Hand-over after the visit to the paint-line integrator

They build paint lines for one customer's site at a time. They need an overhead reciprocator with an electrostatic disk atomizer, standing in an omega loop of the line's overhead conveyor, to coat hanging work evenly all round. They take 40 sets a year. Their own people weld, wire and program on site. Cabinet, high-voltage generator, paint supply and conveyor drive are theirs, and they want wearing parts of catalogue sizes.

What it must do:
- Coat a band from 1.8 to 3.0 m above the floor, reversing outside it, at 750 mm/s.
- Carry 200 kg at the end of the reciprocating member, for other heads later.
- Run a 180 mm disk at 20,000 rpm, and a 250 mm disk (up to 1 kg) at 12,500 rpm.
- Take work up to 300 mm across and 50 kg per hanger at up to 4 m/min. Each piece turns at least three times in front of the disk.

What it meets:
- The line's track is an I-section 180 mm high with 94 mm flanges, its top 4,075 mm above the floor. The chain runs at 3,760 mm, has 187.5 mm pitch, pulls up to 2.7 kN and carries a hanger every 750 mm. They cut the line open to suit us.
- Up to 120 kV at the disk. Keep live metal at least 2.5 mm per kV from earthed metal.
- 400 V three-phase, for a drive rated at 2.2 kW; air at 4 bar, at most 1 Nm³/min.

The site:
- Solvent paint and overspray in the booth; the space above its ceiling counts as zone 2.
- No pit in the floor, and the hall's roof carries nothing.
- Room for 5.3 x 4.5 m on plan and 8 m in height. The floor takes 2.5 t, with payload and work.

The designer's answer:

The band to coat is 1,200 mm high. I want the disk to reverse about 150 mm outside it at each end, so the stroke is 1,500 mm. The load cases are 200 kg lifted at 750 mm/s, the same load running away with a failed brake, a chain pulling 2.7 kN round a bend, and 120 kV standing close to earthed steel.

**Above the loop or below it**

A mast under the loop would keep the building low. But stroke, overrun and a 320 mm carriage need about 2,080 mm of rail, and the spindle's tip goes down to 1,592 mm above the floor. That means a pit, which is ruled out, and paint would drip on the drive. So the mast stands on the booth's roof and a rod hangs through the ceiling. The deck lies at 4,270 mm and the mast rises 2,880 mm above it, to 7,150 mm.

The hall's roof carries nothing, so the set brings its own steel: five columns and a roof grid of 100 mm square tube in S235. There are about 48 m of it. With a 3 mm wall that is some 430 kg; a 5 mm wall would add about 275 kg to the floor load. Mast and payload together weigh about 5.9 kN. If two thirds rest on one roof beam, its bending moment is 2.6 kN m and its stress about 73 MPa, against a yield point of 235 MPa. Track, chain and work hang from the same beams, and their share has still to be added.

**Keeping 120 kV in the head**

The rule asks for 300 mm. A steel rod would bring earth down to the rod's lower end, only 166 mm above the valves. So the whole rod is the insulator: a filament-wound glass-epoxy tube, 80 mm outside with a 12 mm wall, 2,663 mm long, sealed with clear epoxy. From the valves' top to the base plate there are 520 mm at the top reversal and 390 mm on the upper buffer. The rod's socket, the head's frame and the screws and studs that hang it on the rod are plastics too: acetal, and glass-filled polyamide.

An electric spindle motor would sit at full voltage and need an isolated supply. An air turbine needs only a plastic hose. Four 2.2 mm jets pass 0.8 Nm³/min at 4 bar, or 17 g/s with 7.4 N of thrust. At 31 mm radius and 80 per cent that is 0.18 N m at a standstill and about 0.15 N m at speed. Two sealed 7003 spindle bearings, good for 40,000 rpm, carry the shaft. Seal air leaves round a slinger and keeps paint out of them.

**Lifting 200 kg**

A ball screw is tidy, but a 32 mm screw with 40 mm lead would turn at 1,125 rpm over 2.1 m, with its whirling speed near 1,200. I take two 08B roller chains on 25-tooth sprockets. One turn moves 317.5 mm; 1,430 rpm through a 10 to 1 worm reducer gives 757 mm/s.

Carriage, rod and head weigh an estimated 49 kg. Without a counterweight the lift would be 249 x 9.81 = 2,440 N. With a 46 kg steel counterweight on the rear strands it falls to about 2,000 N. A 2.2 kW brake motor gives 14.7 N m x 10 x 0.88 / 0.0507 m = 2,550 N, and half as much again for a minute. The brake holds 32 x 10 / 0.0507 = 6,300 N, but the reducer is rated at 190 N m, or 3,750 N; whether it bears a full brake stop has to be worked out.

The rod hangs 109 mm in front of the chains' front strands, so payload, rod and head make about 231 x 9.81 x 0.109 = 247 N m. Blocks 220 mm apart take that with about 560 N each; size 25 rails are rated at 26.5 kN. The rails' seats are milled after the mast's frame is welded, because welding pulls them out of line.

The limit switches trip 10 mm past the stroke and leave 120 mm before the buffers. A stop at 2.5 m/s² takes 0.75² / (2 x 2.5) = 112 mm. The 8 mm left pass in about 10 ms, too short for relay and spring brake to respond, so braking and overrun must be worked out again with their response times.

**Bending the chain round a moving head**

A large turning wheel in the loop is the usual way to bend a chain. Here the head's top climbs to 4,015 mm, well above the chain at 3,760 mm, so the middle must stay open. Instead, 44 bought rollers stand between curved bars hung from C- and J-shaped yokes, in every bend. They are at most 12.5 degrees apart, so each takes about 2,700 x 0.218 = 590 N.

At each trolley the centre link rests on the head and nut of the lower bolt, 19 mm below the chain's middle. At 28 mm, as far off as the upper bolt, they would let the link sag 9 mm. A corner left pointing up holds it 1.2 mm high. The link is lifted 4.5 mm while the bolts are tightened.

Every bend has a 700 mm radius and the loop wraps 240 degrees. The chain draws in to about 690 mm. Half of a 300 mm workpiece and the radius of a 250 mm disk leave 415 mm between rim and work.

To turn the work, a friction rail would slip once it is coated with overspray. I weld a toothed rack inside a channel, and each hanger carries an 18-tooth star wheel. The rack has 75 full teeth, so the work turns 75 / 18 = 4.2 times. Four pointed teeth of rising height lead in at each end. At 4 m/min the hangers turn at about 7 rpm.

**Making, wiring and putting together**

At 40 sets a year nothing earns a die or a mould. Most plates are laser-cut, beams sawn, covers folded, and the head's round pieces turned. Motor, reducer, rails, bearings, lift chains, rollers and valves are catalogue parts, as the integrator asks. The rod runs in two rings of stock guide strip, 25 x 2.5 mm, which slide into their guide from below and are kept in by the scraper; a turned bush would be one more wearing part made to drawing.

Air, paint, solvent, two pilot lines, the high-voltage cable and a speed fibre enter the mast through glands. They climb to a flat energy chain of 125 mm bend radius and run down inside the rod. The hoses have no joint in the mast. Motor and sensor cables end at sockets on the rear panel.

The steel and track are welded first. Chain, rollers and hangers follow, then the mast with rails, drive and counterweight, then rod, lines and head. The disk goes on last. For service, disk, nose, cone and cover come off downward, the spindle's bearings come off at the end away from the slinger, and nuts under the top bearings tension the chains.

**Check against the brief**

The model that follows still lacks the larger turbine wheel and the second brake named below, and must not be released without them.

- Coated band: met. The disk's rim runs from 1,638 to 3,138 mm.
- Speed: met, 757 mm/s.
- 200 kg: met for steady lifting, with 2,000 N of the motor's 2,550 N. Acceleration at 2.5 m/s² needs an estimated 3,550 N of the 3,800 N peak, which the inverter must limit to the reducer's 3,750 N, to be tested; the inverter's ramp must not be steeper.
- 180 mm disk at 20,000 rpm: to be tested. I estimate its drag at about 0.15 N m, which leaves the turbine no reserve; the larger wheel named next must give one here too.
- 250 mm disk at 12,500 rpm: missed. For the same torque the speed falls with (180/250)^2.5, to about 9,000 rpm. More would need more air or a larger wheel. The turbine wheel must grow to give more than the 0.30 N m or so that 12,500 rpm takes; its size has to be worked out. It may widen the head and push the valve manifold outward, and the distance to earth must then be worked out again.
- Work of 300 mm and three turns: met, with 4.2 turns. How even the coat comes out must be seen in a spray trial. 50 kg per hanger: to be proved by a load test.
- Line's track and chain: met in section, both heights, pitch and hanger spacing. The 2.7 kN pull on rollers and yokes is to be tested. The line's own track helps to carry the ends of the exit bends.
- Distance to earth: met along the rod, with 390 mm, and slantwise to the bearers under the base plate, with about 350 mm; sideways 318 mm with the present turbine, to be measured on each set. That is where the valve manifold passes a post of the rack channel. Posts 15 mm nearer the rod would leave 303 mm, against 300 mm, and 3 mm is little for welding errors and the rod's sway. The set also gets a voltage test at commissioning.
- Supply: met, with a 2.2 kW motor at 400 V and 0.8 Nm³/min of air.
- Zone 2: the mast's electrics are bought to that rating; the complete machine is still to be assessed. For the head, which works in the booth's solvent vapour, the energy of a spark from its live metal has to be worked out.
- No pit, nothing on the hall's roof: met.
- Room: met, with 4.73 x 3.98 m of steel and track and 7.15 m of height.
- Floor load: the set's parts add up to about 1,500 kg, and to 2,150 kg with 200 kg on the rod and nine hangers of 50 kg. By that sum the 2,500 kg limit is met; to be weighed.
- Wearing parts of catalogue sizes: missed in part. The conveyor chain's 187.5 mm pitch is the line's own and no standard size, and rack and star wheels are made to drawing. Will the buyer take rack and star wheels to drawing?

One weak spot remains. If the brake fails with 200 kg on the rod, at full speed and at the lower limit switch, I estimate 422 J against 400 J in a pair of buffers. Friction and stretch must take the rest. The blow may reach 21 kN; the rod's six M12 polyamide screws shear at about 30 kN. Shared by two roof beams, it adds some 190 MPa to their dead load, and may reach yield. After such a run the rod's screws must be renewed, and drive and roof inspected. From the top of the stroke it is up to 2,000 N x 1.63 m = 3,260 J, far too much for the buffers. A second spring brake, on the top shaft, must stop the load alone; its size and room have to be worked out.

design.py (build123d, millimetres) builds the pieces and their assembly, and ends with product, the parts list, where each made piece names the folder of its shop programs. Its other words: bodies: what moves as one, the first standing still; joins: how the copies of a body hold; joints: a tree, each at 0 in the pose drawn; stops: copies that meet at the end of a range; couples: gears, screws, belts and cables; cables: drawn only; order: each copy with the way it comes from, and how far; show: about six seconds of the product at work; stands: false if it is held, hung or bolted down; mounted: what a wall, door or bench holds; slack: loose by nature, but captive; limp: a chain's hinge; planet: wheels on a carrier; part_of: the larger machine; in_place: wound, tied or threaded where it sits; carries: the load of its use; yearly: how many are made in a year; spec: the ratings, loads, sizes and flows of such a product; aside: pushed off its place meanwhile; drives: what moves each axis; tools: tool points with their payload; unit: two parts of one bought reducer or screw; tolerances: datums, sizes and fits that matter, by piece. Part 1 of 4:

FILE: design.py
"""Overhead reciprocator with an electrostatic disk atomizer, and the omega conveyor section that carries the work round it."""

import math

from build123d import *


# The rod hangs on the z axis. The loop opens toward -y, and the mast stands behind the rod.

# ---------------------------------------------------------------- sizes: roof steel
ROOF_Z = 4075  # underside of the roof beams, top of the track
BEAM, BEAM_WALL, BEAM_CORNER = 100, 3, 6
BEAM_CAP, BEAM_CAP_T = 98, 4  # closes and stiffens the tubes' ends
BEAM_YS = (-1475, -445, 585, 1680)
SIDE_BEAM_XS = (-1510, 1720)
ROOF_BEAM_L = SIDE_BEAM_XS[1] - SIDE_BEAM_XS[0] - BEAM
SIDE_BEAM_L = BEAM_YS[-1] - BEAM_YS[0] + BEAM
OUTRIGGER_L = 650
WALL_XS = (SIDE_BEAM_XS[0] - OUTRIGGER_L, SIDE_BEAM_XS[1] + OUTRIGGER_L)
WALL_RAIL_Z, BACK_COLUMN_X = 3355, 45
END_YS = (BEAM_YS[0], BEAM_YS[-1])
COLUMNS = [*[(x, y) for x in WALL_XS for y in END_YS], (BACK_COLUMN_X, BEAM_YS[-1])]
SOLE, SOLE_T, SOLE_BOLTS, SOLE_EARTH = 200, 10, 150, (0, 80)  # under each column
BEARER_H, BEARER_W, BEARER_WALL, BEARER_L, BEARER_Y = 80, 60, 6, 1260, 135

# ---------------------------------------------------------------- sizes: track
BEND_R, LEG_L = 700, 750  # every bend has this radius
LOOP_HALF, REVERSE, EXIT = 120, 30, 90  # degrees
TRACK_H, FLANGE_W, FLANGE_T, WEB_T = 180, 94, 10, 6
TRACK_Z = ROOF_Z - TRACK_H
NECK_X, NECK_Y = 2 * BEND_R * math.cos(math.radians(REVERSE)), -2 * BEND_R * math.sin(math.radians(REVERSE))  # centre of a reverse bend
TIE_L, TIE_W, TIE_H, TIE_WALL, TIE_Y = 1200, 63, 100, 6, -772
YOKE_T, YOKE_NOSE, YOKE_THROAT, YOKE_BACK, YOKE_RISE, YOKE_LAP = 12, 42, 150, 275, 85, 20  # measured from the track's middle toward the bend's centre
BAR_W, BAR_T, LOWER_BAR_Z = 60, 12, 3705
ROLLER_L, ROLLER_PLAY = 86, 0.3  # the bars are welded on spacers this much longer than a roller, which slides in after painting
UPPER_BAR_Z = LOWER_BAR_Z + BAR_T + ROLLER_L + ROLLER_PLAY
ROLLER_D, ROLLER_R = 75, 630  # the rollers' faces meet the links' flanks, and take the chain's pull
ROLLERS_IN_BAY = {30: 3, 50: 4, 70: 6}  # degrees from yoke to yoke: rollers
BAND_R, BAND_T, BAND_H, BAND_Z = 486, 4, 195, 3870
GUIDE_R, GUIDE_W, GUIDE_T, GUIDE_WEB_H, GUIDE_Z, FLARE = 586, 43, 5, 50, 3520, 26  # the channel that holds the rack
POST, POST_WALL, POST_U, FOOT_T, FOOT_U = 70, 6, 290, 10, 72  # U: from the track's middle; the posts stand 318 from the valve manifold

# ---------------------------------------------------------------- sizes: conveyor chain, trolleys and hangers
LINK_PITCH, LINK_W, LINK_T, LINK_BOSS, SIDE_BAR_T, LINK_PIN, LINK_Z = 187.5, 52, 22, 32, 11, 24, 3760
LINK_EYE, LINK_SLOT, LINK_WEB, PIN_HEAD = 56, LINK_PIN + 0.6, 14, (44, 6)  # the pin's head: long, high
CHAIN_R, CHAIN_DIP = math.sqrt(BEND_R**2 - (LINK_PITCH / 2) ** 2), 4  # a link's middle in a bend, and how far the taut chain draws it in between two rollers
LINK_NUMBERS = range(-18, 19)  # even: centre links; every fourth carries a trolley
TROLLEY_LINKS = [n for n in LINK_NUMBERS if n % 4 == 0]
CHAIN_AT = -158  # link 0, along the track from the loop's apex
RING_HEADINGS = (20, 60, 115, 16, 112, 140, 145, 55, 150)
WHEEL_D, WHEEL_W, WHEEL_BOSS = 100, 26, 14
AXLE_H = TRACK_Z + FLANGE_T + WHEEL_D / 2 - LINK_Z  # heights of a trolley are taken from the chain's middle
ARM_T, ARM_W, ARM_STEM, ARM_Y, ARM_BEND, ARM_KNEES, ARM_FOOT, ARM_TIP = 8, 86, 72, 66, 12, (62, 128), -48, 26
RIB_T, RIB_H, RIB_X, RIB_ENDS = 6, 8, 34, (30, 165)
TROLLEY_BOLT_HS = (-19, 28)  # the centre link rests on the lower bolt's head and nut
CUP_H, CUP_L, CUP_D, CUP_NECK, CUP_FLOOR, CUP_BOLT_H = -190, 90, 80, 60, 6, -118
CUP_FORK = (ARM_T + 0.5, 39)  # wide, deep
SWIVEL = (20, 42, 12, 27)  # bearing 6004: bore, outside, width, inner ring
STAR_H, STAR_T, STAR_D, STAR_PITCH_R, STAR_TEETH, STAR_SEAT, STAR_BORE = -222, 8, 175, 78, 18, 7.5, 30
STAR_FLANK, STAR_KNEE, STAR_TIP = 27, 81, 1  # the flank in degrees, the others radii; from the knee on, each tooth runs out to a rounded point
RING_R, RING_WIRE, HUB_END_H = 42, 10, -264
RACK_R = CHAIN_R - CHAIN_DIP - STAR_PITCH_R  # pitch circle of the rack
RACK_STEP = 360 / STAR_TEETH * STAR_PITCH_R / RACK_R
RACK_TEETH, RACK_TOOTH, RACK_ROOT = 25, 13, 599
RACK_ARC = RACK_TEETH * RACK_STEP  # each of three lengths
LEAD_TEETH, LEAD_DROP = 4, 2.5  # at each end of the rack, pointed teeth that fall away by so much each
LEAD_ARC = LEAD_TEETH * RACK_STEP

# ---------------------------------------------------------------- sizes: mast
BASE_W, BASE_L, BASE_T, BASE_FRONT, BASE_BORE = 600, 800, 15, -80, 90
BASE_BOLT_X, BASE_BOLT_YS = 285, (-55, 320, 695)
DECK = ROOF_Z + BEAM + BEARER_H + BASE_T  # heights in the mast are taken from here
MAST_HALF, MAST_FRONT, MAST_BACK, MAST_H = 205, -76, 300, 2880
UPRIGHT, UPRIGHT_WALL, UPRIGHT_L, UPRIGHT_Y = 80, 4, 2700, 177
UPRIGHT_FACE = UPRIGHT_Y - UPRIGHT / 2
INNER_HALF = MAST_HALF - 2  # plates that lie inside the covers
HEAD_PLATE_T, PAD_T = 20, 15
TRAY_W, TRAY_L, TRAY_H, TRAY_T = 208, 186, 16, 1.5
STROKE, ABOVE, OVERRUN = 1500, 375, 130
TRIP, HOME = 10, 50  # a limit switch trips so far past the stroke, which leaves 120 for a stop of 112 from full speed; the home switch stands so far inside it
RAIL_X, RAIL_L, RAIL_W, RAIL_H, RAIL_WAIST, RAIL_SINK = 150, 2140, 23, 22, 16.6, 9  # profile rail, size 25
RAIL_STEP, PAD_SCREWS, RAIL_PAD_L = 60, 18, 1060  # each rail lies on two pads, each within the mill's travel
PAD_HOLES = [RAIL_STEP * (k - (PAD_SCREWS - 1) / 2) for k in range(PAD_SCREWS)]
PAD_MIDDLES = [end * PAD_SCREWS * RAIL_STEP / 2 for end in (-1, 1)]
RAIL_HOLES = [middle + hole for middle in PAD_MIDDLES for hole in PAD_HOLES]
BLOCK_H, BLOCK_W, BLOCK_L, BLOCK_HOLES, BLOCK_SPAN = 40, 48, 84, 35, 220
RAIL_PAD_W, RAIL_PAD_T, RAIL_SHOULDER = 40, 15, 3
RAIL_Y = UPRIGHT_FACE - RAIL_PAD_T
CARRIAGE_W, CARRIAGE_H, CARRIAGE_T, BLOCK_SEAT = 350, 320, 12, (50, 2)  # seats for the blocks: wide, deep
CARRIAGE_BACK = RAIL_Y - BLOCK_H + BLOCK_SEAT[1]
CARRIAGE_FACE = CARRIAGE_BACK - CARRIAGE_T
SADDLE_W, SADDLE_H, CAP_DEPTH, CLAMP_GAP, CLAMP_BOLTS, SADDLE_BOLTS = 130, 50, 52, 1, (104, 24), (60, 24)
CAP_EAR = 25
BUFFER_D, BUFFER_H, BUFFER_STUD, BUFFER_X, BUFFER_Y, STOP_T, STOP_FRONT, STRIKER_T = 63, 50, (10, 16), 90, 58, 20, 26, 10
COLLAR_ROOM, GUSSET_L, GUSSET_H, GUSSET_T, GUSSET_X = 54, 100, 65, 8, 195
BUFFERS = [(-BUFFER_X, BUFFER_Y), (BUFFER_X, BUFFER_Y)]
STOP_REACH = STROKE / 2 + OVERRUN + CARRIAGE_H / 2 + STRIKER_T + BUFFER_H  # from the middle of the stroke to either stop plate
SWITCH_X, SWITCH_Y, SWITCH_L, SWITCH_GAP, SWITCH_SHEET, SWITCH_FOOT, SWITCH_SCREWS = 150, 54, 50, 3, 5, 30, 22
SWITCH_H = BUFFER_H + STRIKER_T + OVERRUN - TRIP  # from the stop plate
HOME_H = SWITCH_H + TRIP + HOME
SKIN, SKIN_BEND, COVER_L, COVER_LAP, COVER_SCREW_HS, COVER_TIERS = 1.2, 1.5, 1339, 20, (200, 750, 1300), (0, 1340)
HOOD_H, HOOD_SCREW_H = 200, 2690
CLIP_X, CLIP_HS, CLIP_D, CLIP_T, CLIP_LEG = -155, range(400, 2600, 300), 10, 1.2, 13  # the signal leads, up the back of the left upright
UPRIGHT_HOLES = [*(tier + h for tier in COVER_TIERS for h in COVER_SCREW_HS), HOOD_SCREW_H]
MOTOR_HOOD_H, MOTOR_HOOD_L, MOTOR_HOOD_Y, MOTOR_HOOD_FOOT, MOTOR_HOOD_SCREWS = 350, 412, 509, 28, (442, 340)
SERVICE_T, SERVICE_H, SERVICE_FRONT, PANEL_T, PANEL_Y, PANEL_FOOT = 5, 180, -60, 4, 713, 38
PANEL_SCREWS = [(x, -26) for x in (-180, -110, 110, 180)]
BASE_EARTHS, BEARER_EARTH_Y = [(150, 620), (250, -30), (265, 70)], -160  # protective earth from the power socket, the strap to the booth's steel, and the generator's return
POWER_SOCKET, SIGNAL_SOCKETS, SOCKET_THREADS = (150, 300), [(-160, h) for h in (40, 80, 120, 160)], (25, 16)

# ---------------------------------------------------------------- sizes: lift drive
SHAFT_D, SHAFT_PLAY, SHAFT_Y, DRIVE_SHAFT_L, TOP_SHAFT_L, ENCODER_SEAT = 30, 0.02, 160, 180, 340, (20, 28)
KEY_W, KEY_H, KEY_SINK, KEY_L, LONG_KEY_L, KEY_TOP = 8, 7, 4, 25, 50, 18.3  # DIN 6885
CHAIN_X, CHAIN_PITCH, CHAIN_LINKS, CHAIN_ROLLER, CHAIN_PLATE, CHAIN_INNER, CHAIN_W = 85, 12.7, 448, 8.51, 11.8, 7.75, 17  # ISO 606, 08B-1
SPROCKET_TEETH, SPROCKET_OD, SPROCKET_T, SPROCKET_L, SPROCKET_HUB = 25, 106.5, 7.2, 28, 62
SPROCKET_R = CHAIN_PITCH / 2 / math.sin(math.pi / SPROCKET_TEETH)
KEY_X = CHAIN_X + SPROCKET_T / 2 - SPROCKET_L / 2
TOP_KEY_SEATS = [(-KEY_X, KEY_L), (KEY_X, KEY_L)]
DRIVE_KEY_SEATS = sorted([*TOP_KEY_SEATS, (0, LONG_KEY_L)])
CHAIN_SPAN = (CHAIN_LINKS - SPROCKET_TEETH) / 2 * CHAIN_PITCH
REDUCER_RATIO, REDUCER_H, REDUCER_OFFSET, REDUCER_FLANGE, REDUCER_FOOT, REDUCER_BOLTS = 10, 86, 75, 137, 12, (122, 130)
MOTOR_D, MOTOR_BODY, MOTOR_L, MOTOR_FLANGE, MOTOR_SPIGOT, MOTOR_PCD, MOTOR_SHAFT = 196, 234, 368, 160, 110, 130, 28  # IEC 100L, B14
DRIVE_H = PAD_T + TRAY_T + REDUCER_H
PILLOW_X, PILLOW_H, PILLOW_L, PILLOW_W, PILLOW_FOOT, PILLOW_BOLTS = 138, 42.9, 165, 48, 17, 121  # UCP206
PILLOW_RIM, PILLOW_GRUBS = 39.7, (17, (210, 330))  # its inner ring; the grub screws along it, and round it
CROWN = UPRIGHT_L + HEAD_PLATE_T
TOP_H = DRIVE_H + CHAIN_SPAN
JACK_STUD_L, JACK_STUD_SUNK, JACK_WASHER_T, TAKE_UP = 100, 19, 3, 20  # nuts on studs lift the pillow blocks, and so tension the chains
ENCODER_D, ENCODER_T, ENCODER_HUB, ENCODER_GRUB, TETHER_R, TETHER_T, TETHER_POST_T = 58, 18, 33, 22, 45, 1, 5
ANCHOR_W, ANCHOR_L, ANCHOR_H, ANCHOR_GROOVE, ANCHOR_CAP_T, ANCHOR_BOLTS = 50, 80, 31.25, (17.2, 11.85), 8, (34, 56)
COMB_T, COMB_SEATS, COMB_SEAT_D, COMB_PLAY = 6, 4, 8.8, 0.4
COMB_TENON = COMB_SEATS * CHAIN_PITCH
CARRIAGE_AT = DRIVE_H + 129.25 * CHAIN_PITCH  # the gaps between the rollers lie a quarter of a pitch above the drive shaft
MIDDLE = CARRIAGE_AT + ABOVE - STROKE / 2
WEIGHT_W, WEIGHT_L, WEIGHT_Y, SLAB_T, SLABS, WEIGHT_END_T = 240, 150, 221, 15, 10, 15
WEIGHT_H = SLABS * SLAB_T + 2 * WEIGHT_END_T
LUG_W, LUG_H, LUG_T, LUG_Y, LUG_ANCHOR_H = 224, 105, 10, 2 * SHAFT_Y - CARRIAGE_BACK, 60
WEIGHT_AT = DRIVE_H + 82.25 * CHAIN_PITCH - WEIGHT_H - LUG_ANCHOR_H
WEIGHT_TIES = [(-35, 195), (35, 195)]
WEIGHT_GUIDES, WEIGHT_GUIDE_D, WEIGHT_GUIDE_L, WEIGHT_BUSH_D, GUIDE_HOLE_D = [(-50, 266), (50, 266)], 20, 2735, 23, 20.5
ROD_GUIDE_D, ROD_GUIDE_H, ROD_GUIDE_PCD, ROD_GUIDE_FLANGE, ROD_GUIDE_BORE, SCRAPER_D, SCRAPER_H = 148, 70, 128, 10, 83, 92, 8
STRIP_T, STRIP_W, STRIP_SEAT_D = 2.5, 24.8, 85.6  # guide strip 25 x 2.5, and the bore that it lies in
STRIP_HS = (SCRAPER_H + STRIP_W, SCRAPER_H)  # the upper strip goes in first

# ---------------------------------------------------------------- sizes: rod and head; heights are taken from the cone's lower face
HEAD_Z, HEAD_D, HEAD_L, HEAD_WALL, CONE_H, CONE_END, CAP_H, CAP_UNDER = 2790, 220, 850, 7, 50, 146, 818, 800
COVER_SEAT_R, COVER_SEAT_L, GASKET_FREE, GASKET_FITTED = 105, 24, 6, 4  # the gasket takes up the cover's growth with heat
SPIGOT_R, LIP_R = COVER_SEAT_R - 0.2, HEAD_D / 2 + 1
ROD_D, ROD_WALL, ROD_END_H, COLLAR_L = 80, 12, 736, 40
COLLAR_D, COLLAR_ROOF, COLLAR_BORE, COLLAR_PCD, LINE_SEAL_D, LINE_SEAL_T, LINE_SEAL_SEAT = 98, 20, 50, 78, 58, 4, 3.3
ROD_TOP = DECK + CARRIAGE_AT + (BLOCK_SPAN + SADDLE_H) / 2 + COLLAR_L
ROD_L = ROD_TOP - HEAD_Z - ROD_END_H
NOSE_D, NOSE_STEP, NOSE_FACE, NOSE_PILOT, NOSE_PCD, NOSE_SINK = 144, 96, -17, 120, 58, 6
SLINGER_D, SLINGER_FACE, TAPER_END, TIP, TAPER = 44, -31, -53, -73, (12, 15)
SOCKET_PCD, SOCKET_FLANGE, SOCKET_D, SOCKET_SCREW_H, ROD_SCREWS = 120, 12, 100, 760, range(30, 360, 60)
ROD_SCREW_D, ROD_SCREW_L = 12, 25  # through the rod's whole wall; the head and its load hang on them in shear
EXHAUST_D, EXHAUST_PCD, LINES_BORE, BULKHEAD_WINDOW = 12, 160, 32, 42
TIE_ROD_D, TIE_ROD_L, TIE_ROD_PCD, BULKHEAD_T, LOWER_DECK = 20, 350, 170, 20, 60
BODY_H = LOWER_DECK + BULKHEAD_T
VALVE_DECK = BODY_H + TIE_ROD_L
RETAINER_H, BARREL_D, BODY_D, BODY_PCD, LID_H, LID_T, CHAMBER_R = 12, 70, 136, 122, 140, 24, 54
DOME_H, LID_SEAL_H, SEAL_GROOVE = 152, 134, (1.6, 2.65)  # the groove, deep and wide: cords of 2 mm are squeezed by a fifth
BEARING, LOWER_BEARING_H, SPACER_L, SPRING_H = (17, 35, 10, 22.8), 17, 50, 1.7  # 7003: bore, outside, width, inner ring
UPPER_BEARING_H = LOWER_BEARING_H + BEARING[2] + SPACER_L
BEARINGS_END = UPPER_BEARING_H + BEARING[2]
RETAINER_BORE, RETAINER_RECESS, RETAINER_SCREWS = 22.5, (30, 2.5), 22.5  # the recess: across, deep; its two screws stand at this angle
SEAL_AIR_D, SEAL_AIR_PCD = 5.5, 45
TURBINE_H, TURBINE_D, TURBINE_T, BUCKETS, VENT_PCD, WHEEL_KEY_TOP = 100, 70, 14, 16, 44, 10.8
TURBINE_TOP = TURBINE_H + 2 * TURBINE_T
SPINDLE_RPM, BALANCE_GRADE = 20000, 2.5
SHAFT_COLLAR_H, SLINGER_BORE, SPINDLE_TOP, SPINDLE_KEY = 9, 16, 146, (5, 5, 20, 3)  # key: wide, high, long, sunk
SLINGER_SEAT, ROTOR_BORE, TOMMY_D, TOMMY_H, SPINDLE_NUT_T = SLINGER_BORE + 0.04, BEARING[0] + 0.01, 8, -22, 8  # the slinger's shrink fit is ISO 286 H7/s6
NOZZLE_H, NOZZLE_L, NOZZLE_IN, NOZZLE_OUT, JET_D, JET_OFFSET = 94, 45, 36, 41, 2.2, 31  # four jets pass 0.8 Nm3/min at 4 bar
AIR_PORT, FIBRE_PORT, HV_PORT = (46.5, 0), (0, 24), (-42, 0)
G1_8, G1_4, G1_2 = (9.73, 0.907), (13.16, 1.337), (20.96, 1.814)  # ISO 228 pipe threads: diameter, pitch
FEED_D, FEED_X, FEED_OUT_X, FEED_BEND, FEED_KNEE_H, FEED_SLANT, FEED_END = 6, 76, 41, 12, 48, 60, -19
MANIFOLD_W, MANIFOLD_L, MANIFOLD_T, MANIFOLD_END, MANIFOLD_SKEW, GALLERY_H = 35, 80, 40, 61, 15, 27  # its origin is the outlet
VALVE_YS, MANIFOLD_SCREWS = (0, 38), [(0, 50), (0, 22)]  # paint, solvent
MANIFOLD_H = VALVE_DECK + BULKHEAD_T
FITTING_AF, FITTING_BODY, FITTING_THREAD, FITTING_SOCKET, FEED_NUT_L = 14, 28, 10, 7, 14
FEED_TOP = MANIFOLD_H - FITTING_BODY - FITTING_THREAD + FITTING_SOCKET
VALVE_L, VALVE_INLET, VALVE_PILOT = 80, -6, 8
HV_COLLAR, HV_STUD, HV_THREAD, HV_THREAD_L, HV_SOCKET_D, HV_BORE = 10, 40, (20, 1.5), 43, 40, 18.5
RESISTOR_D, RESISTOR_L, HV_SPRING_L, HV_PLUG_L = 14, 300, 20, 30  # 0.4 kV on each millimetre of the resistor when the disk sparks
HV_SOCKET_L = 2 * HV_STUD + RESISTOR_L + HV_SPRING_L + HV_PLUG_L
DISK_D, DISK_PARKED_Y = 180, 95  # taken off the spindle; its sharp rim is parked under the motor hood
DISK_HUB, PULLER_GROOVE = 40, (32, 5, 10)  # the groove: diameter, from, to

# ---------------------------------------------------------------- sizes: lines to the head and their carrier
# Diameter, finish, gland in the service panel (y, height), place across the carrier, place in the rod (x, y)
LINES = {
    "high voltage": (10, "black rubber", (0, 140), -24, (-10, -10)),
    "speed fibre": (3, "orange plastic", (45, 140), -16, (-11, 3)),
    "turbine air": (12, "blue plastic", (0, 90), -7, (0, 0)),
    "paint pilot": (4, "red plastic", (45, 90), 2.5, (9, -9)),
    "solvent pilot": (4, "green plastic", (90, 90), 8, (-8, 12)),
    "paint": (8, "white plastic", (0, 40), 15.5, (14, 3)),
    "solvent": (8, "white plastic", (45, 40), 25, (3, 14)),
}
CARRIER_W, CARRIER_D, CARRIER_R, CARRIER_X, CARRIER_Y = 81, 35, 125, 168, -28  # a flat energy chain, its bend radius, and where its fixed leg stands
CARRIER_SHEET, CARRIER_RISE, CARRIER_SPARE = 4, 170, 40  # its moving end stands so high over the collar; so much of each leg stays straight
CARRIER_H = ROD_TOP - DECK + COLLAR_ROOF + CARRIER_RISE + MIDDLE - CARRIAGE_AT  # the fixed end: level with the moving one at mid-stroke
END_L, END_FLOOR, END_CHEEK, END_SCREWS = 36, 4, 8, [(12, -22), (12, 22)]
LINE_CLAMP_L, LINE_CLAMP_AT, LINE_CLAMP_SCREWS, LINE_SQUEEZE = 20, -15, 69, 0.3
TROUGH_W, TROUGH_H, TROUGH_ENDS, TROUGH_STAYS = CARRIER_W + 2 + 2 * CARRIER_SHEET, 36, (-40, 900), (80, 700)  # heights from the fixed end
TROUGH_X, POST_X = CARRIER_X + CARRIER_D / 2, CARRIER_X - 2 * CARRIER_R - CARRIER_D / 2  # the faces that the two ends are screwed to
STAY_W, STAY_T, STAY_SCREWS = 40, 8, 40

# ISO metric fasteners by size
PITCH = {4: 0.7, 5: 0.8, 6: 1, 8: 1.25, 10: 1.5, 12: 1.75, 16: 2}
CLEAR = {4: 4.5, 5: 5.5, 6: 6.6, 8: 9, 10: 11, 12: 13, 16: 17.5}
CAP_HEADS = {5: (8.5, 4), 6: (10, 5), 8: (13, 6), 10: (16, 8), 12: (18, 10)}  # diameter, key
BUTTON_HEADS = {4: (7.6, 2.2, 2.5), 5: (9.5, 2.75, 3), 10: (17.5, 5.5, 6)}  # diameter, height, key
THICK_WASHER = (6.4, 17, 3)  # DIN 7349, M6
WIDE_WASHER = (8.4, 24, 2)  # ISO 7093, M8
SUNK_HEADS = {4: (8.96, 2.5), 12: (26.88, 8)}  # ISO 10642: diameter, key
LOCK_WASHER = (6.1, 11.8, 1.6)  # DIN 127 B, M6
HEXAGONS = {8: (13, 5.3, 6.8), 10: (16, 6.4, 8.4), 12: (18, 7.5, 10.8), 16: (24, 10, 14.8)}  # across flats, head, nut
LUGS = {5: (5.3, 8, 0.75, 7, 3.3, 4.8), 6: (6.4, 12, 1, 13, 5.6, 6.2)}  # ring terminals: hole, ring, thickness, neck, barrel, its length

UP, DOWN, RIGHT, LEFT, BACK, FRONT = (0, 0, 1), (0, 0, -1), (1, 0, 0), (-1, 0, 0), (0, 1, 0), (0, -1, 0)
STANDS, HANGS = (Align.CENTER, Align.CENTER, Align.MIN), (Align.CENTER, Align.CENTER, Align.MAX)


# ---------------------------------------------------------------- sketches and features that many pieces share
def polar(radius, degrees):
    return radius * math.cos(math.radians(degrees)), radius * math.sin(math.radians(degrees))


def circle_of(diameter, count, start=0):
    return [polar(diameter / 2, start + 360 * k / count) for k in range(count)]


def four(wide, long, x=0, y=0):
    return [(x + i * wide / 2, y + j * long / 2) for i in (-1, 1) for j in (-1, 1)]


def seat(point, up=UP, x=None):
    """The place at a point whose z axis is 'up'."""
    return Location(Plane(point, x_dir=x or (BACK if abs(up[0]) == 1 else RIGHT), z_dir=up))


def outline(points):
    """A face through corners (x, y). A third number rounds the corner, or chamfers it if negative."""
    spots, runs = [Vector(p[0], p[1]) for p in points], []
    for k, (corner, point) in enumerate(zip(spots, points)):
        size = point[2] if len(point) > 2 else 0
        a, b = (spots[k - 1] - corner).normalized(), (spots[(k + 1) % len(spots)] - corner).normalized()
        half = math.radians(a.get_angle(b)) / 2
        back = size / math.tan(half) if size > 0 else -size
        crown = corner + (a + b).normalized() * (size / math.sin(half) - size) if size > 0 else None
        runs.append((corner + a * back, crown, corner + b * back))
    edges = []
    for (start, crown, end), following in zip(runs, runs[1:] + runs[:1]):
        if crown is not None:
            edges.append(Edge.make_three_point_arc(start, crown, end))
        elif (end - start).length > 1e-6:
            edges.append(Edge.make_line(start, end))
        if (following[0] - end).length > 1e-6:
            edges.append(Edge.make_line(end, following[0]))
    face = Face(Wire(edges))
    return face if face.normal_at().Z > 0 else -face


def half_section(points):
    """Corners (radius, z) of a turned piece."""
    return Plane.XZ * outline(points)


def ring_section(inside, outside, length, edge=0):
    return half_section([(inside / 2, 0, -edge), (outside / 2, 0, -edge), (outside / 2, length, -edge), (inside / 2, length, -edge)])


def sector(inner, outer, start, end):
    arcs = [Edge.make_three_point_arc(*(polar(r, a) for a in (start, (start + end) / 2, end))) for r in (inner, outer)]
    face = Face(Wire([arcs[1], Edge.make_line(arcs[1] @ 1, arcs[0] @ 1), arcs[0], Edge.make_line(arcs[0] @ 0, arcs[1] @ 0)]))
    return face if face.normal_at().Z > 0 else -face


def folded(points, thickness, radius):
    """The section of a bent sheet, from the corners of its middle line and the inside radius."""
    spots = [Vector(p) for p in points]
    ways = [(b - a).normalized() for a, b in zip(spots, spots[1:])]
    sides = {1: [], -1: []}
    for spot, before, after in zip(spots, ways[:1] + ways, ways + ways[-1:]):
        mitre, turn = Vector(UP).cross(before + after) / (1 + before.dot(after)), before.cross(after).Z
        for side, corners in sides.items():
            corner = spot + mitre * (side * thickness / 2)
            corners.append((corner.X, corner.Y, 0 if abs(turn) < 1e-9 else radius + thickness * (turn * side < 0)))
    return outline(sides[-1] + sides[1][::-1])


def trough(wide, high, thickness):
    """A U-section by its outside sizes, standing on y = 0."""
    x = (wide - thickness) / 2
    return folded([(-x, high), (-x, thickness / 2), (x, thickness / 2), (x, high)], thickness, SKIN_BEND)


def square_tube(size, wall):
    with BuildSketch() as tube:
        RectangleRounded(size, size, BEAM_CORNER)
        RectangleRounded(size - 2 * wall, size - 2 * wall, BEAM_CORNER - wall, mode=Mode.SUBTRACT)
    return tube.face()


def angle_iron(wide, high, wall):
    return outline([(0, 0), (wide, 0), (wide, wall), (wall, wall), (wall, high), (0, high)])


def pierce(spots, diameter):
    """Round holes in the open sketch."""
    with Locations(*spots):
        Circle(diameter / 2, mode=Mode.SUBTRACT)


def bore(places, diameter, depth):
    """Flat-bottomed or through holes in the open part, down from each place."""
    with Locations(*places):
        Cylinder(diameter / 2, depth, align=HANGS, mode=Mode.SUBTRACT)


def drill(places, diameter, depth):
    """Blind holes that end in the drill's point."""
    bore(places, diameter, depth)
    with Locations(*places), Locations((0, 0, -depth)):
        Cone(0, diameter / 2, 0.3 * diameter, align=HANGS, mode=Mode.SUBTRACT)


def tap(places, diameter, depth, pitch=None):
    """Blind threads, drilled two and a half pitches deeper."""
    pitch = pitch or PITCH[diameter]
    bore(places, diameter, depth)
    drill(places, round(diameter - pitch + 0.001, 1), depth + 2.5 * pitch)


def on_level(spots, z, up=UP):
    return [seat((x, y, z), up) for x, y in spots]


def radial(radius, z, angles):
    return [seat((*polar(radius, a), z), (*polar(1, a), 0), UP) for a in angles]


def hexagon(flats, z=0):
    return Pos(0, 0, z) * outline(circle_of(flats / math.cos(math.pi / 6), 6))


# ---------------------------------------------------------------- roof steel
def make_roof_beam():
    with BuildPart() as beam:
        extrude(square_tube(BEAM, BEAM_WALL), ROOF_BEAM_L)
    return beam.part


def make_side_beam():
    with BuildPart() as beam:
        extrude(square_tube(BEAM, BEAM_WALL), SIDE_BEAM_L)
    return beam.part


def make_outrigger():
    with BuildPart() as beam:
        extrude(square_tube(BEAM, BEAM_WALL), OUTRIGGER_L)
    return beam.part


def make_beam_cap():
    with BuildPart() as cap:
        with BuildSketch():
            RectangleRounded(BEAM_CAP, BEAM_CAP, BEAM_CORNER - 1)
        extrude(amount=BEAM_CAP_T)
    return cap.part


def make_wall_rail():
    with BuildPart() as beam:
        extrude(square_tube(BEAM, BEAM_WALL), SIDE_BEAM_L - 2 * BEAM)
    return beam.part


def make_column():
    with BuildPart() as column:
        extrude(square_tube(BEAM, BEAM_WALL), ROOF_Z - SOLE_T)
    return column.part


def make_sole_plate():
    with BuildPart() as plate:
        with BuildSketch():
            RectangleRounded(SOLE, SOLE, 10)
            pierce([*four(SOLE_BOLTS, SOLE_BOLTS), (0, 0)], CLEAR[12])  # floor anchors, and the column's vent
            pierce([SOLE_EARTH], 6)
        extrude(amount=SOLE_T)
    return plate.part


def make_bearer():
    """A channel under the base plate. Both flanges are drilled, so that it serves on either side."""
    h, inner = BEARER_H / 2, BEARER_H / 2 - BEARER_WALL
    with BuildPart() as bearer:
        extrude(outline([(-h, 0), (h, 0), (h, BEARER_W), (inner, BEARER_W), (inner, BEARER_WALL), (-inner, BEARER_WALL), (-inner, BEARER_W), (-h, BEARER_W)]), BEARER_L / 2, both=True)
        bore([seat((h, BEARER_W / 2, y - BEARER_Y), RIGHT) for y in BASE_BOLT_YS], CLEAR[12], BEARER_H)
        bore([seat((h, BEARER_W / 2, BEARER_EARTH_Y - BEARER_Y), RIGHT)], 6, BEARER_H)
    return bearer.part


# ---------------------------------------------------------------- track
def bend_strip(wide, degrees):
    return sector(BEND_R - wide / 2, BEND_R + wide / 2, 0, degrees)


def neck_strip(wide):
    """A reverse bend and the straight leg after it."""
    with BuildSketch() as strip:
        add(bend_strip(wide, REVERSE))
        with Locations((BEND_R, -LEG_L / 2)):
            Rectangle(wide, LEG_L)
    return strip.face()


def make_loop_flange():
    with BuildPart() as flange:
        extrude(bend_strip(FLANGE_W, LOOP_HALF), FLANGE_T)
    return flange.part


def make_loop_web():
    with BuildPart() as web:
        extrude(bend_strip(WEB_T, LOOP_HALF), TRACK_H - 2 * FLANGE_T)
    return web.part


def make_neck_flange():
    with BuildPart() as flange:
        extrude(neck_strip(FLANGE_W), FLANGE_T)
    return flange.part


def make_neck_web():
    with BuildPart() as web:
        extrude(neck_strip(WEB_T), TRACK_H - 2 * FLANGE_T)
    return web.part


def make_exit_flange():
    with BuildPart() as flange:
        extrude(bend_strip(FLANGE_W, EXIT), FLANGE_T)
    return flange.part


def make_exit_web():
    with BuildPart() as web:
        extrude(bend_strip(WEB_T, EXIT), TRACK_H - 2 * FLANGE_T)
    return web.part


def make_cross_tie():
    with BuildPart() as tie:
        extrude(angle_iron(TIE_W, TIE_H, TIE_WALL), TIE_L)
    return tie.part


def yoke_jaw():
    """The lower arm of a yoke, which carries the roller bars; y = 0 is the track's top."""
    top, bottom = UPPER_BAR_Z + BAR_T - ROOF_Z, LOWER_BAR_Z - 8 - ROOF_Z
    return [(YOKE_THROAT, top, 40), (YOKE_NOSE, top), (YOKE_NOSE, bottom), (YOKE_BACK, bottom, 75)]


def make_yoke():
    with BuildPart() as yoke:
        extrude(outline([*yoke_jaw(), (YOKE_BACK, YOKE_RISE, 90), (-YOKE_LAP, YOKE_RISE, 40), (-YOKE_LAP, 0), (YOKE_THROAT, 0, 45)]), YOKE_T)
    return yoke.part


def make_cut_yoke():
    """Where a roof beam is in the way, the yoke has no upper arm and is welded to the beam."""
    with BuildPart() as yoke:
        extrude(outline([*yoke_jaw(), (YOKE_BACK, 0), (YOKE_THROAT, 0)]), YOKE_T)
    return yoke.part


def yoke_half(radius):
    return math.degrees(math.asin(YOKE_T / 2 / radius))


def bay_strip(inner, outer, bay):
    """An arc that fits between two yokes."""
    return sector(inner, outer, yoke_half(inner), bay - yoke_half(inner))


def roller_angles(bay):
    return [bay * (k + 0.5) / ROLLERS_IN_BAY[bay] for k in range(ROLLERS_IN_BAY[bay])]


def roller_bar(bay, tapped):
    with BuildPart() as bar:
        extrude(bay_strip(ROLLER_R - BAR_W / 2, ROLLER_R + BAR_W / 2, bay), BAR_T)
        with Locations(*on_level([polar(ROLLER_R, a) for a in roller_angles(bay)], 0, DOWN)):
            if tapped:
                Hole(6)
            else:
                CounterSinkHole(CLEAR[12] / 2, SUNK_HEADS[12][0] / 2, counter_sink_angle=90)
    return bar.part


def band(bay):
    with BuildPart() as plate:
        extrude(bay_strip(BAND_R, BAND_R + BAND_T, bay), BAND_H)
    return plate.part


def make_short_upper_bar():
    return roller_bar(30, tapped=True)


def make_middle_upper_bar():
    return roller_bar(50, tapped=True)


def make_long_upper_bar():
    return roller_bar(70, tapped=True)


def make_short_lower_bar():
    return roller_bar(30, tapped=False)


def make_middle_lower_bar():
    return roller_bar(50, tapped=False)


def make_long_lower_bar():
    return roller_bar(70, tapped=False)


def make_short_band():
    return band(30)


def make_middle_band():
    return band(50)


def make_long_band():
    return band(70)


def make_turn_roller():
    """A sealed roller on a fixed sleeve, which its screw clamps between the bars."""
    long, r = ROLLER_L, ROLLER_D / 2
    with BuildPart() as roller:
        revolve(half_section([(6.1, 0), (12, 0), (12, 2), (r, 2, -2), (r, long - 2, -2), (12, long - 2), (12, long), (6.1, long)]))
    return roller.part


def make_channel_flange():
    """Half of the rack channel's floor or roof: from the loop's apex round to the flared end."""
    with BuildPart() as flange:
        with BuildSketch():
            add(sector(GUIDE_R, GUIDE_R + GUIDE_W, 90, 90 + LOOP_HALF))
            with Locations((-NECK_X, NECK_Y)):
                add(sector(2 * BEND_R - GUIDE_R - GUIDE_W, 2 * BEND_R - GUIDE_R, REVERSE - FLARE, REVERSE))
        extrude(amount=GUIDE_T)
    return flange.part


def make_channel_web():
    with BuildPart() as web:
        extrude(sector(GUIDE_R, GUIDE_R + GUIDE_T, 0, LOOP_HALF), GUIDE_WEB_H)
    return web.part


def make_channel_flare():
    with BuildPart() as flare:
        extrude(sector(2 * BEND_R - GUIDE_R - GUIDE_T, 2 * BEND_R - GUIDE_R, 0, FLARE), GUIDE_WEB_H)
    return flare.part


def make_rack():
    """Round-tipped teeth, on which the star wheels roll as on a pin rack."""
    foot, tip, half = RACK_ROOT - 2, RACK_R + RACK_TOOTH / 2, RACK_TOOTH / 2
    with BuildPart() as rack:
        with BuildSketch():
            add(sector(GUIDE_R + GUIDE_T, RACK_ROOT, 0, RACK_ARC))
            with Locations(*[Rot(0, 0, (k + 0.5) * RACK_STEP) for k in range(RACK_TEETH)]):
                add(outline([(foot, -half), (tip, -half, half), (tip, half, half), (foot, half)]))
        extrude(amount=STAR_T)
    return rack.part


def make_rack_lead():
    """Its teeth rise one by one toward the rack, and turn a star wheel into step however it arrives."""
    start, foot, half = 90 + 1.5 * RACK_ARC, RACK_ROOT - 2, RACK_TOOTH / 2
    with BuildPart() as lead:
        with BuildSketch():
            add(sector(GUIDE_R + GUIDE_T, RACK_ROOT, start, start + LEAD_ARC))
            for k in range(LEAD_TEETH):
                tip = RACK_R + half - k * LEAD_DROP
                with Locations(Rot(0, 0, start + (k + 0.5) * RACK_STEP)):
                    add(outline([(foot, -half), (tip - 1.5 * half, -half), (tip, 0, 1.5), (tip - 1.5 * half, half), (foot, half)]))
        extrude(amount=STAR_T)
    return lead.part


def make_post():
    with BuildPart() as post:
        extrude(angle_iron(POST, POST, POST_WALL), ROOF_Z - GUIDE_Z)
    return post.part


def make_post_foot():
    with BuildPart() as foot:
        extrude(outline([(0, -POST / 2, 5), (POST_U - FOOT_U, -POST / 2), (POST_U - FOOT_U, POST / 2), (0, POST / 2, 5)]), FOOT_T)
    return foot.part


# ---------------------------------------------------------------- conveyor chain, trolleys and hangers
def make_centre_link():
    """Drop-forged rivetless chain: an open loop with thick ends. The pins bear in the ends of its slot, and a trolley's stems pass through the middle."""
    waist, ramp = (LINK_PITCH - LINK_EYE) / 2, LINK_BOSS - LINK_T
    with BuildPart() as link:
        with BuildSketch():
            SlotCenterToCenter(LINK_PITCH, LINK_W)
            SlotCenterToCenter(LINK_PITCH, LINK_SLOT, mode=Mode.SUBTRACT)
        extrude(amount=LINK_BOSS / 2)
        chamfer(link.faces().sort_by(Axis.Z)[-1].outer_wire().edges(), 3)
        extrude(Plane.XZ * outline([(-waist, LINK_BOSS / 2), (ramp - waist, LINK_T / 2), (waist - ramp, LINK_T / 2), (waist, LINK_BOSS / 2)]), LINK_W, both=True, mode=Mode.SUBTRACT)
        mirror(about=Plane.XY)
    return link.part


def make_side_links():
    """Two side bars and two T-headed pins, which pass the slots lengthwise and lock by a quarter turn. The four are drawn as one."""
    inner, window = LINK_BOSS / 2 + 0.2, (LINK_PITCH + LINK_PIN - LINK_WEB) / 2 - 1
    with BuildPart() as links:
        with BuildSketch(Plane.XY.offset(inner)):
            Rectangle(LINK_PITCH, LINK_W)
            with GridLocations(LINK_PITCH, 0, 2, 1):
                Circle(LINK_EYE / 2)
            with GridLocations(window + LINK_WEB, 0, 2, 1):
                SlotOverall(window, LINK_PIN + 2, mode=Mode.SUBTRACT)
        extrude(amount=SIDE_BAR_T)
        with BuildSketch(Plane.XY.offset(inner + SIDE_BAR_T)):
            with GridLocations(LINK_PITCH, 0, 2, 1):
                RectangleRounded(LINK_SLOT - 0.2, PIN_HEAD[0], 6)
        extrude(amount=PIN_HEAD[1])
        mirror(about=Plane.XY)
        with GridLocations(LINK_PITCH, 0, 2, 1):
            Cylinder(LINK_PIN / 2, 2 * (inner + SIDE_BAR_T))
    return links.part


def arm_section():
    """The crank of a trolley arm, seen along the track."""
    return folded([(ARM_T, ARM_FOOT - 1), (ARM_T, ARM_KNEES[0]), (ARM_Y, ARM_KNEES[1]), (ARM_Y, AXLE_H + ARM_TIP + 1)], ARM_T, ARM_BEND)


def make_trolley_arm():
    shoulder, taper = LINK_T / 2 + 0.2, ARM_KNEES[1] + 10
    top = AXLE_H + ARM_TIP
    side = [(ARM_STEM / 2, ARM_FOOT, 8), (ARM_STEM / 2, shoulder), (ARM_W / 2, shoulder), (ARM_W / 2, taper), (ARM_TIP, top, ARM_TIP)]
    with BuildPart() as arm:
        extrude(Plane.YZ * arm_section(), ARM_W, both=True)
        extrude(Plane.XZ * outline(side + [(-p[0], *p[1:]) for p in side[::-1]]), 2 * ARM_Y, both=True, mode=Mode.INTERSECT)
        bore([seat((0, ARM_Y + ARM_T, z), BACK) for z in (*TROLLEY_BOLT_HS, AXLE_H)], CLEAR[10], ARM_Y + ARM_T)
    return arm.part


def make_arm_rib():
    (low, high), back = RIB_ENDS, ARM_T / 2 + RIB_H
    with BuildPart() as rib:
        with BuildSketch():
            add(outline([(ARM_T, low), (ARM_T + back, low, 5), (ARM_T + back, ARM_KNEES[0] - 4, ARM_BEND), (ARM_Y + back, ARM_KNEES[1] - 4, 2 * ARM_BEND), (ARM_Y + back, high, 5),
                         (ARM_Y, high), (ARM_Y, ARM_KNEES[1]), (ARM_T, ARM_KNEES[0])]))
            add(arm_section(), mode=Mode.SUBTRACT)
        extrude(amount=RIB_T)
    return rib.part


def make_trolley_wheel():
    """A ball-bearing wheel whose tapped hub seats on the arm at z = 0."""
    back = -WHEEL_BOSS - WHEEL_W
    with BuildPart() as wheel:
        revolve(half_section([(0, 0), (16, 0), (16, -WHEEL_BOSS - 3), (36, -WHEEL_BOSS - 3), (38, -WHEEL_BOSS), (WHEEL_D / 2, -WHEEL_BOSS, -3), (WHEEL_D / 2, back, -3), (0, back)]))
        bore([Pos()], 10, 20)
    return wheel.part


def make_pendant():
    shoulder, tongue = -LINK_T / 2, CUP_NECK / 2
    side = [(tongue, CUP_BOLT_H - 20, 6), (tongue, CUP_H + CUP_L + 4), (ARM_W / 2, ARM_FOOT - 10), (ARM_W / 2, shoulder), (ARM_STEM / 2, shoulder), (ARM_STEM / 2, -ARM_FOOT, 8)]
    with BuildPart() as pendant:
        with BuildSketch():
            add(outline(side + [(-p[0], *p[1:]) for p in side[::-1]]))
            pierce([(0, h) for h in (*TROLLEY_BOLT_HS, CUP_BOLT_H)], CLEAR[10])
        extrude(amount=ARM_T)
    return pendant.part


def make_swivel_cup():
    r, seat_top = SWIVEL[1] / 2 - 0.01, CUP_FLOOR + SWIVEL[2] + 2
    with BuildPart() as cup:
        revolve(half_section([(17, 0), (CUP_D / 2, 0, -3), (CUP_D / 2, 38), (CUP_NECK / 2, 56), (CUP_NECK / 2, CUP_L, -2), (r + 0.5, CUP_L, -1), (r + 0.5, seat_top + 1), (r, seat_top), (r, CUP_FLOOR), (17, CUP_FLOOR)]))
        bore([seat((0, CUP_NECK / 2, CUP_BOLT_H - CUP_H), BACK)], CLEAR[10], CUP_NECK)
        with Locations((0, 0, CUP_L)):
            Box(CUP_D, *CUP_FORK, align=HANGS, mode=Mode.SUBTRACT)
    return cup.part


def make_hanger_hub():
    """Heights as on the trolley. The ring is welded into the slot in its lower end."""
    r, floor, star = SWIVEL[0] / 2 + 0.005, CUP_H + CUP_FLOOR, STAR_H + STAR_T
    clip = floor + SWIVEL[2]
    with BuildPart() as hub:
        revolve(half_section([(0, HUB_END_H), (STAR_BORE / 2 - 0.2, HUB_END_H, -1), (STAR_BORE / 2 - 0.2, star), (24, star), (24, CUP_H - 2, -2), (13, CUP_H - 2), (13, floor), (r, floor),
                              (r, clip), (9.5, clip), (9.5, clip + 1.3), (r, clip + 1.3), (r, clip + 5, -0.8), (0, clip + 5)]))  # groove to DIN 471
        with Locations((0, 0, HUB_END_H)):
            Box(STAR_BORE, RING_WIRE + 0.4, RING_WIRE, align=STANDS, mode=Mode.SUBTRACT)
    return hub.part


def make_star_wheel():
    root, step = STAR_PITCH_R - STAR_SEAT / math.sin(math.radians(STAR_FLANK)), 360 / STAR_TEETH
    knee = (STAR_KNEE - root) * math.tan(math.radians(STAR_FLANK))
    tooth = [(STAR_KNEE, -knee, 2 * STAR_SEAT), (root, 0, STAR_SEAT), (STAR_KNEE, knee, 2 * STAR_SEAT), (*polar(STAR_D / 2 + STAR_TIP, step / 2), STAR_TIP)]
    corners = [(Vector(x, y).rotate(Axis.Z, k * step), radius) for k in range(STAR_TEETH) for x, y, radius in tooth]
    with BuildPart() as wheel:
        with BuildSketch():
            add(outline([(spot.X, spot.Y, radius) for spot, radius in corners]))
            pierce([(0, 0)], STAR_BORE)
        extrude(amount=STAR_T)
    return wheel.part


def make_hanger_ring():
    with BuildPart() as ring:
        Torus(RING_R, RING_WIRE / 2)
    return ring.part


# ---------------------------------------------------------------- mast
def make_base_plate():
    with BuildPart() as base:
        with BuildSketch():
            with Locations((0, BASE_FRONT + BASE_L / 2)):
                RectangleRounded(BASE_W, BASE_L, 8)
            pierce([(0, 0)], BASE_BORE)
            pierce([(side * BASE_BOLT_X, y) for side in (-1, 1) for y in BASE_BOLT_YS], CLEAR[12])
        extrude(amount=BASE_T)
        tap(on_level(circle_of(ROD_GUIDE_PCD, 4, 45) + BASE_EARTHS, BASE_T), 6, 10)
        tap(on_level(four(*MOTOR_HOOD_SCREWS, y=MOTOR_HOOD_Y) + [(x, PANEL_Y + y) for x, y in PANEL_SCREWS], BASE_T), 5, 8.5)
    return base.part


def make_drive_pad():
    with BuildPart() as pad:
        with BuildSketch():
            add(outline([(-118, 76, 8), (118, 76, 8), (118, 290, 8), (-118, 290, 8)]))
            with Locations((0, SHAFT_Y)):
                RectangleRounded(80, 120, 15, mode=Mode.SUBTRACT)
            pierce(four(*REDUCER_BOLTS, y=SHAFT_Y) + WEIGHT_GUIDES, 10)
        extrude(amount=PAD_T)
    return pad.part


def make_upright():
    with BuildPart() as upright:
        extrude(square_tube(UPRIGHT, UPRIGHT_WALL), UPRIGHT_L)
        bore([seat((UPRIGHT / 2, y, h), RIGHT) for y in (-COVER_LAP, COVER_LAP) for h in UPRIGHT_HOLES], 4, UPRIGHT_WALL)
        bore([seat((UPRIGHT / 2 - MAST_HALF - CLIP_X, -UPRIGHT / 2, h), FRONT) for h in CLIP_HS], 4, UPRIGHT_WALL)
    return upright.part

def make_rail_pad():
    """Seats and datum shoulders of all four pads are milled in line on the welded uprights; each rail is pushed against its shoulder and screwed down."""
    half, high = RAIL_PAD_W / 2, RAIL_PAD_T + RAIL_SHOULDER
    with BuildPart() as pad:
        extrude(outline([(-half, 0), (-half, -RAIL_PAD_T), (RAIL_W / 2, -RAIL_PAD_T), (RAIL_W / 2, -high), (half, -high), (half, 0)]), RAIL_PAD_L / 2, both=True)
        bore([seat((0, -RAIL_PAD_T, z), FRONT) for z in PAD_HOLES], 6, RAIL_PAD_T)
    return pad.part


def make_head_plate():
    with BuildPart() as plate:
        with BuildSketch():
            add(outline([(-INNER_HALF, 70, 8), (INNER_HALF, 70, 8), (INNER_HALF, 296, -45), (-INNER_HALF, 296, -45)]))
            with Locations((0, SHAFT_Y)):
                RectangleRounded(2 * CHAIN_X + 40, 134, 10, mode=Mode.SUBTRACT)
            pierce(four(2 * PILLOW_X, PILLOW_BOLTS, y=SHAFT_Y), 16)
            pierce(WEIGHT_GUIDES, GUIDE_HOLE_D)
        extrude(amount=HEAD_PLATE_T)
    return plate.part


def switch_screws(side):
    return [(side * SWITCH_X + k * SWITCH_SCREWS / 2, SWITCH_Y + SWITCH_FOOT) for k in (-1, 1)]


def make_stop_plate():
    """Ties the uprights together at each end of the rails, and carries two buffers and a switch bracket."""
    with BuildPart() as plate:
        with BuildSketch():
            add(outline([(-INNER_HALF, STOP_FRONT, 6), (INNER_HALF, STOP_FRONT, 6), (INNER_HALF, UPRIGHT_FACE), (-INNER_HALF, UPRIGHT_FACE)]))
            pierce([(0, 0)], 2 * COLLAR_ROOM)
            with Locations((-CHAIN_X, UPRIGHT_FACE), (CHAIN_X, UPRIGHT_FACE)):
                RectangleRounded(34, 84, 6, mode=Mode.SUBTRACT)
            pierce(BUFFERS, BUFFER_STUD[0])
            pierce(switch_screws(-1), 6)
        extrude(amount=STOP_T)
    return plate.part


def make_stop_gusset():
    """Leads a buffer's blow from the stop plate into the upright's side wall."""
    with BuildPart() as gusset:
        extrude(outline([(0, 0), (GUSSET_L, 0), (GUSSET_L, GUSSET_T), (GUSSET_T, GUSSET_H), (0, GUSSET_H)]), GUSSET_T)
    return gusset.part


def make_carrier_bracket():
    """Reaches forward from the right upright, past the carriage, to the trough's back."""
    front, half = CARRIER_Y - CARRIER_W / 2, STAY_W / 2
    with BuildPart() as bracket:
        with BuildSketch():
            add(outline([(front, -half, 6), (UPRIGHT_FACE, -half), (UPRIGHT_FACE, half), (front, half, 6)]))
            pierce([(CARRIER_Y + side * STAY_SCREWS / 2, 0) for side in (-1, 1)], CLEAR[5])
        extrude(amount=STAY_T)
    return bracket.part


def line_clamp_screws():
    return [(LINE_CLAMP_AT, side * LINE_CLAMP_SCREWS / 2) for side in (-1, 1)]


def stay_screws():
    return [(h, side * STAY_SCREWS / 2) for h in TROUGH_STAYS for side in (-1, 1)]


def make_carrier_trough():
    """Guides the carrier's fixed leg over the whole stroke. Its floor is z = 0, and x runs up from the fixed end."""
    y, z = (TROUGH_W - CARRIER_SHEET) / 2, -CARRIER_SHEET / 2
    section = folded([(-y, TROUGH_H), (-y, z), (y, z), (y, TROUGH_H)], CARRIER_SHEET, CARRIER_SHEET)
    with BuildPart() as guide:
        extrude(Plane.YZ.offset(TROUGH_ENDS[0]) * section, TROUGH_ENDS[1] - TROUGH_ENDS[0])
        bore(on_level(END_SCREWS + line_clamp_screws() + stay_screws(), 0), 5, CARRIER_SHEET)
    return guide.part


def make_carrier_post():
    """Holds the carrier's moving end over the rod. Its foot squeezes the line seal into the collar."""
    half, near, far = CARRIER_SHEET / 2, CARRIER_Y - CARRIER_W / 2, CARRIER_Y + CARRIER_W / 2
    heel = POST_X + 30
    with BuildPart() as post:
        extrude(Plane.XZ.offset(-far) * folded([(POST_X - half, CARRIER_RISE + END_L), (POST_X - half, half), (heel, half)], CARRIER_SHEET, CARRIER_SHEET), CARRIER_W)
        with BuildSketch():
            add(outline([(heel, near), (0, near), polar(COLLAR_D / 2 - 1, -45), (0, far), (heel, far)]))
            Circle(COLLAR_D / 2)
            pierce([(0, 0)], COLLAR_BORE)
            pierce(circle_of(COLLAR_PCD, 4, 45), CLEAR[5])
        extrude(amount=CARRIER_SHEET)
        bore([seat((POST_X, CARRIER_Y + y, CARRIER_RISE + h), RIGHT) for h, y in END_SCREWS + line_clamp_screws()], 5, CARRIER_SHEET)
    return post.part


def make_carrier_end():
    """The energy chain's mounting bracket; the first link pivots in its cheeks."""
    half = CARRIER_W / 2
    with BuildPart() as end:
        extrude(Plane.XZ * outline([(0, 0), (END_L, 0, 12), (END_L, CARRIER_D, 12), (0, CARRIER_D)]), half, both=True)
        extrude(Plane.YZ * outline([(-half, 0, -2), (half, 0, -2), (half, CARRIER_D, -2), (-half, CARRIER_D, -2)]), END_L, mode=Mode.INTERSECT)
        with Locations((END_L / 2, 0, END_FLOOR)):
            Box(END_L, CARRIER_W - 2 * END_CHEEK, CARRIER_D, align=STANDS, mode=Mode.SUBTRACT)
        bore(on_level(END_SCREWS, END_FLOOR), CLEAR[5], END_FLOOR)
        bore([seat((END_L - 14, half, CARRIER_D / 2), BACK)], 10, CARRIER_W)
    return end.part


def make_line_clamp():
    """Two of these, face to face on z = 0, grip every line at each end of the carrier; the grooves are a little shallow."""
    with BuildPart() as clamp:
        with BuildSketch(Plane.YZ):
            add(outline([(-CARRIER_W / 2, 0), (CARRIER_W / 2, 0), (CARRIER_W / 2, CARRIER_D / 2, -2), (-CARRIER_W / 2, CARRIER_D / 2, -2)]))
            for line, _, _, across, _ in LINES.values():
                pierce([(across, -LINE_SQUEEZE / 2)], line)
        extrude(amount=LINE_CLAMP_L / 2, both=True)
        bore([Pos(0, y, CARRIER_D / 2) for _, y in line_clamp_screws()], CLEAR[5], CARRIER_D / 2)
    return clamp.part


def gland_size(line):
    return 20 if line > 10 else 16 if line > 6 else 12


def make_service_panel():
    with BuildPart() as panel:
        with BuildSketch():
            add(outline([(SERVICE_FRONT, 0), (UPRIGHT_FACE - 2, 0), (UPRIGHT_FACE - 2, SERVICE_H, 6), (SERVICE_FRONT, SERVICE_H, 6)]))
            for line, _, spot, _, _ in LINES.values():
                pierce([spot], gland_size(line))
        extrude(amount=SERVICE_T)
    return panel.part


def make_connector_panel():
    """Its outer face is y = 0."""
    half = PANEL_T / 2
    with BuildPart() as panel:
        extrude(Plane.YZ * folded([(-PANEL_FOOT, half), (-half, half), (-half, MOTOR_HOOD_H - 3)], PANEL_T, PANEL_T), INNER_HALF, both=True)
        with BuildSketch(Plane.XZ):
            with Locations((0, DRIVE_H + REDUCER_OFFSET)), GridLocations(0, 20, 1, 10):
                SlotOverall(190, 8)  # air for the motor's fan
            with Locations(POWER_SOCKET):
                Circle(SOCKET_THREADS[0] / 2)
            with Locations(*SIGNAL_SOCKETS):
                Circle(SOCKET_THREADS[1] / 2)
        extrude(amount=PANEL_T, mode=Mode.SUBTRACT)
        bore(on_level(PANEL_SCREWS, PANEL_T), CLEAR[5], PANEL_T)
    return panel.part


def make_tether_post():
    """Keeps the encoder's body from turning; its origin lies on the top shaft."""
    with BuildPart() as post:
        with BuildSketch():
            add(outline([(TETHER_R - 12, CROWN - TOP_H), (TETHER_R + 12, CROWN - TOP_H), (TETHER_R + 12, 12, 4), (TETHER_R - 12, 12, 4)]))
            pierce([(TETHER_R, 0)], 5)
        extrude(amount=TETHER_POST_T)
    return post.part


def make_switch_bracket():
    """The nearer slot takes a limit switch; the farther one, on the lower bracket, the home switch."""
    with BuildPart() as bracket:
        extrude(Plane.YZ * folded([(SWITCH_FOOT + 11, SWITCH_SHEET / 2), (0, SWITCH_SHEET / 2), (0, HOME_H + 22)], SWITCH_SHEET, SWITCH_SHEET), 22, both=True)
        with BuildSketch(Plane.XZ):
            with Locations((0, SWITCH_H), (0, HOME_H)):
                SlotCenterToCenter(10, 12.4, rotation=90)
        extrude(amount=SWITCH_SHEET, both=True, mode=Mode.SUBTRACT)
        bore(on_level([(k * SWITCH_SCREWS / 2, SWITCH_FOOT) for k in (-1, 1)], SWITCH_SHEET), CLEAR[6], SWITCH_SHEET)
    return bracket.part


def make_drip_tray():
    """Its corners and screw holes are closed with oil-proof sealant, which is not drawn."""
    with BuildPart() as tray:
        extrude(Plane.XZ * trough(TRAY_W, TRAY_H, TRAY_T), TRAY_L / 2 - TRAY_T - SKIN_BEND, both=True)
        extrude(Plane.YZ * trough(TRAY_L, TRAY_H, TRAY_T), TRAY_W / 2 - TRAY_T - SKIN_BEND, both=True)
        bore(on_level(four(*REDUCER_BOLTS), TRAY_T), CLEAR[10], TRAY_T)
    return tray.part


def make_cable_clip():
    """A loop of band whose screw stands on the z axis; its two legs are drawn as one."""
    r = CLIP_D / 2 + CLIP_T
    with BuildPart() as clip:
        with BuildSketch(Plane.XZ):
            add(outline([(-CLIP_LEG, 0), (5, 0), (5, 2 * CLIP_T), (-CLIP_LEG, 2 * CLIP_T)]))
            with Locations((-CLIP_LEG, r)):
                Circle(r)
            pierce([(-CLIP_LEG, r)], CLIP_D)
        extrude(amount=5, both=True)
        Hole(2.2)
    return clip.part


def cover_screw_holes(y, heights):
    bore([seat((MAST_HALF + SKIN, y, h), RIGHT) for h in heights], 5, 2 * (MAST_HALF + SKIN))
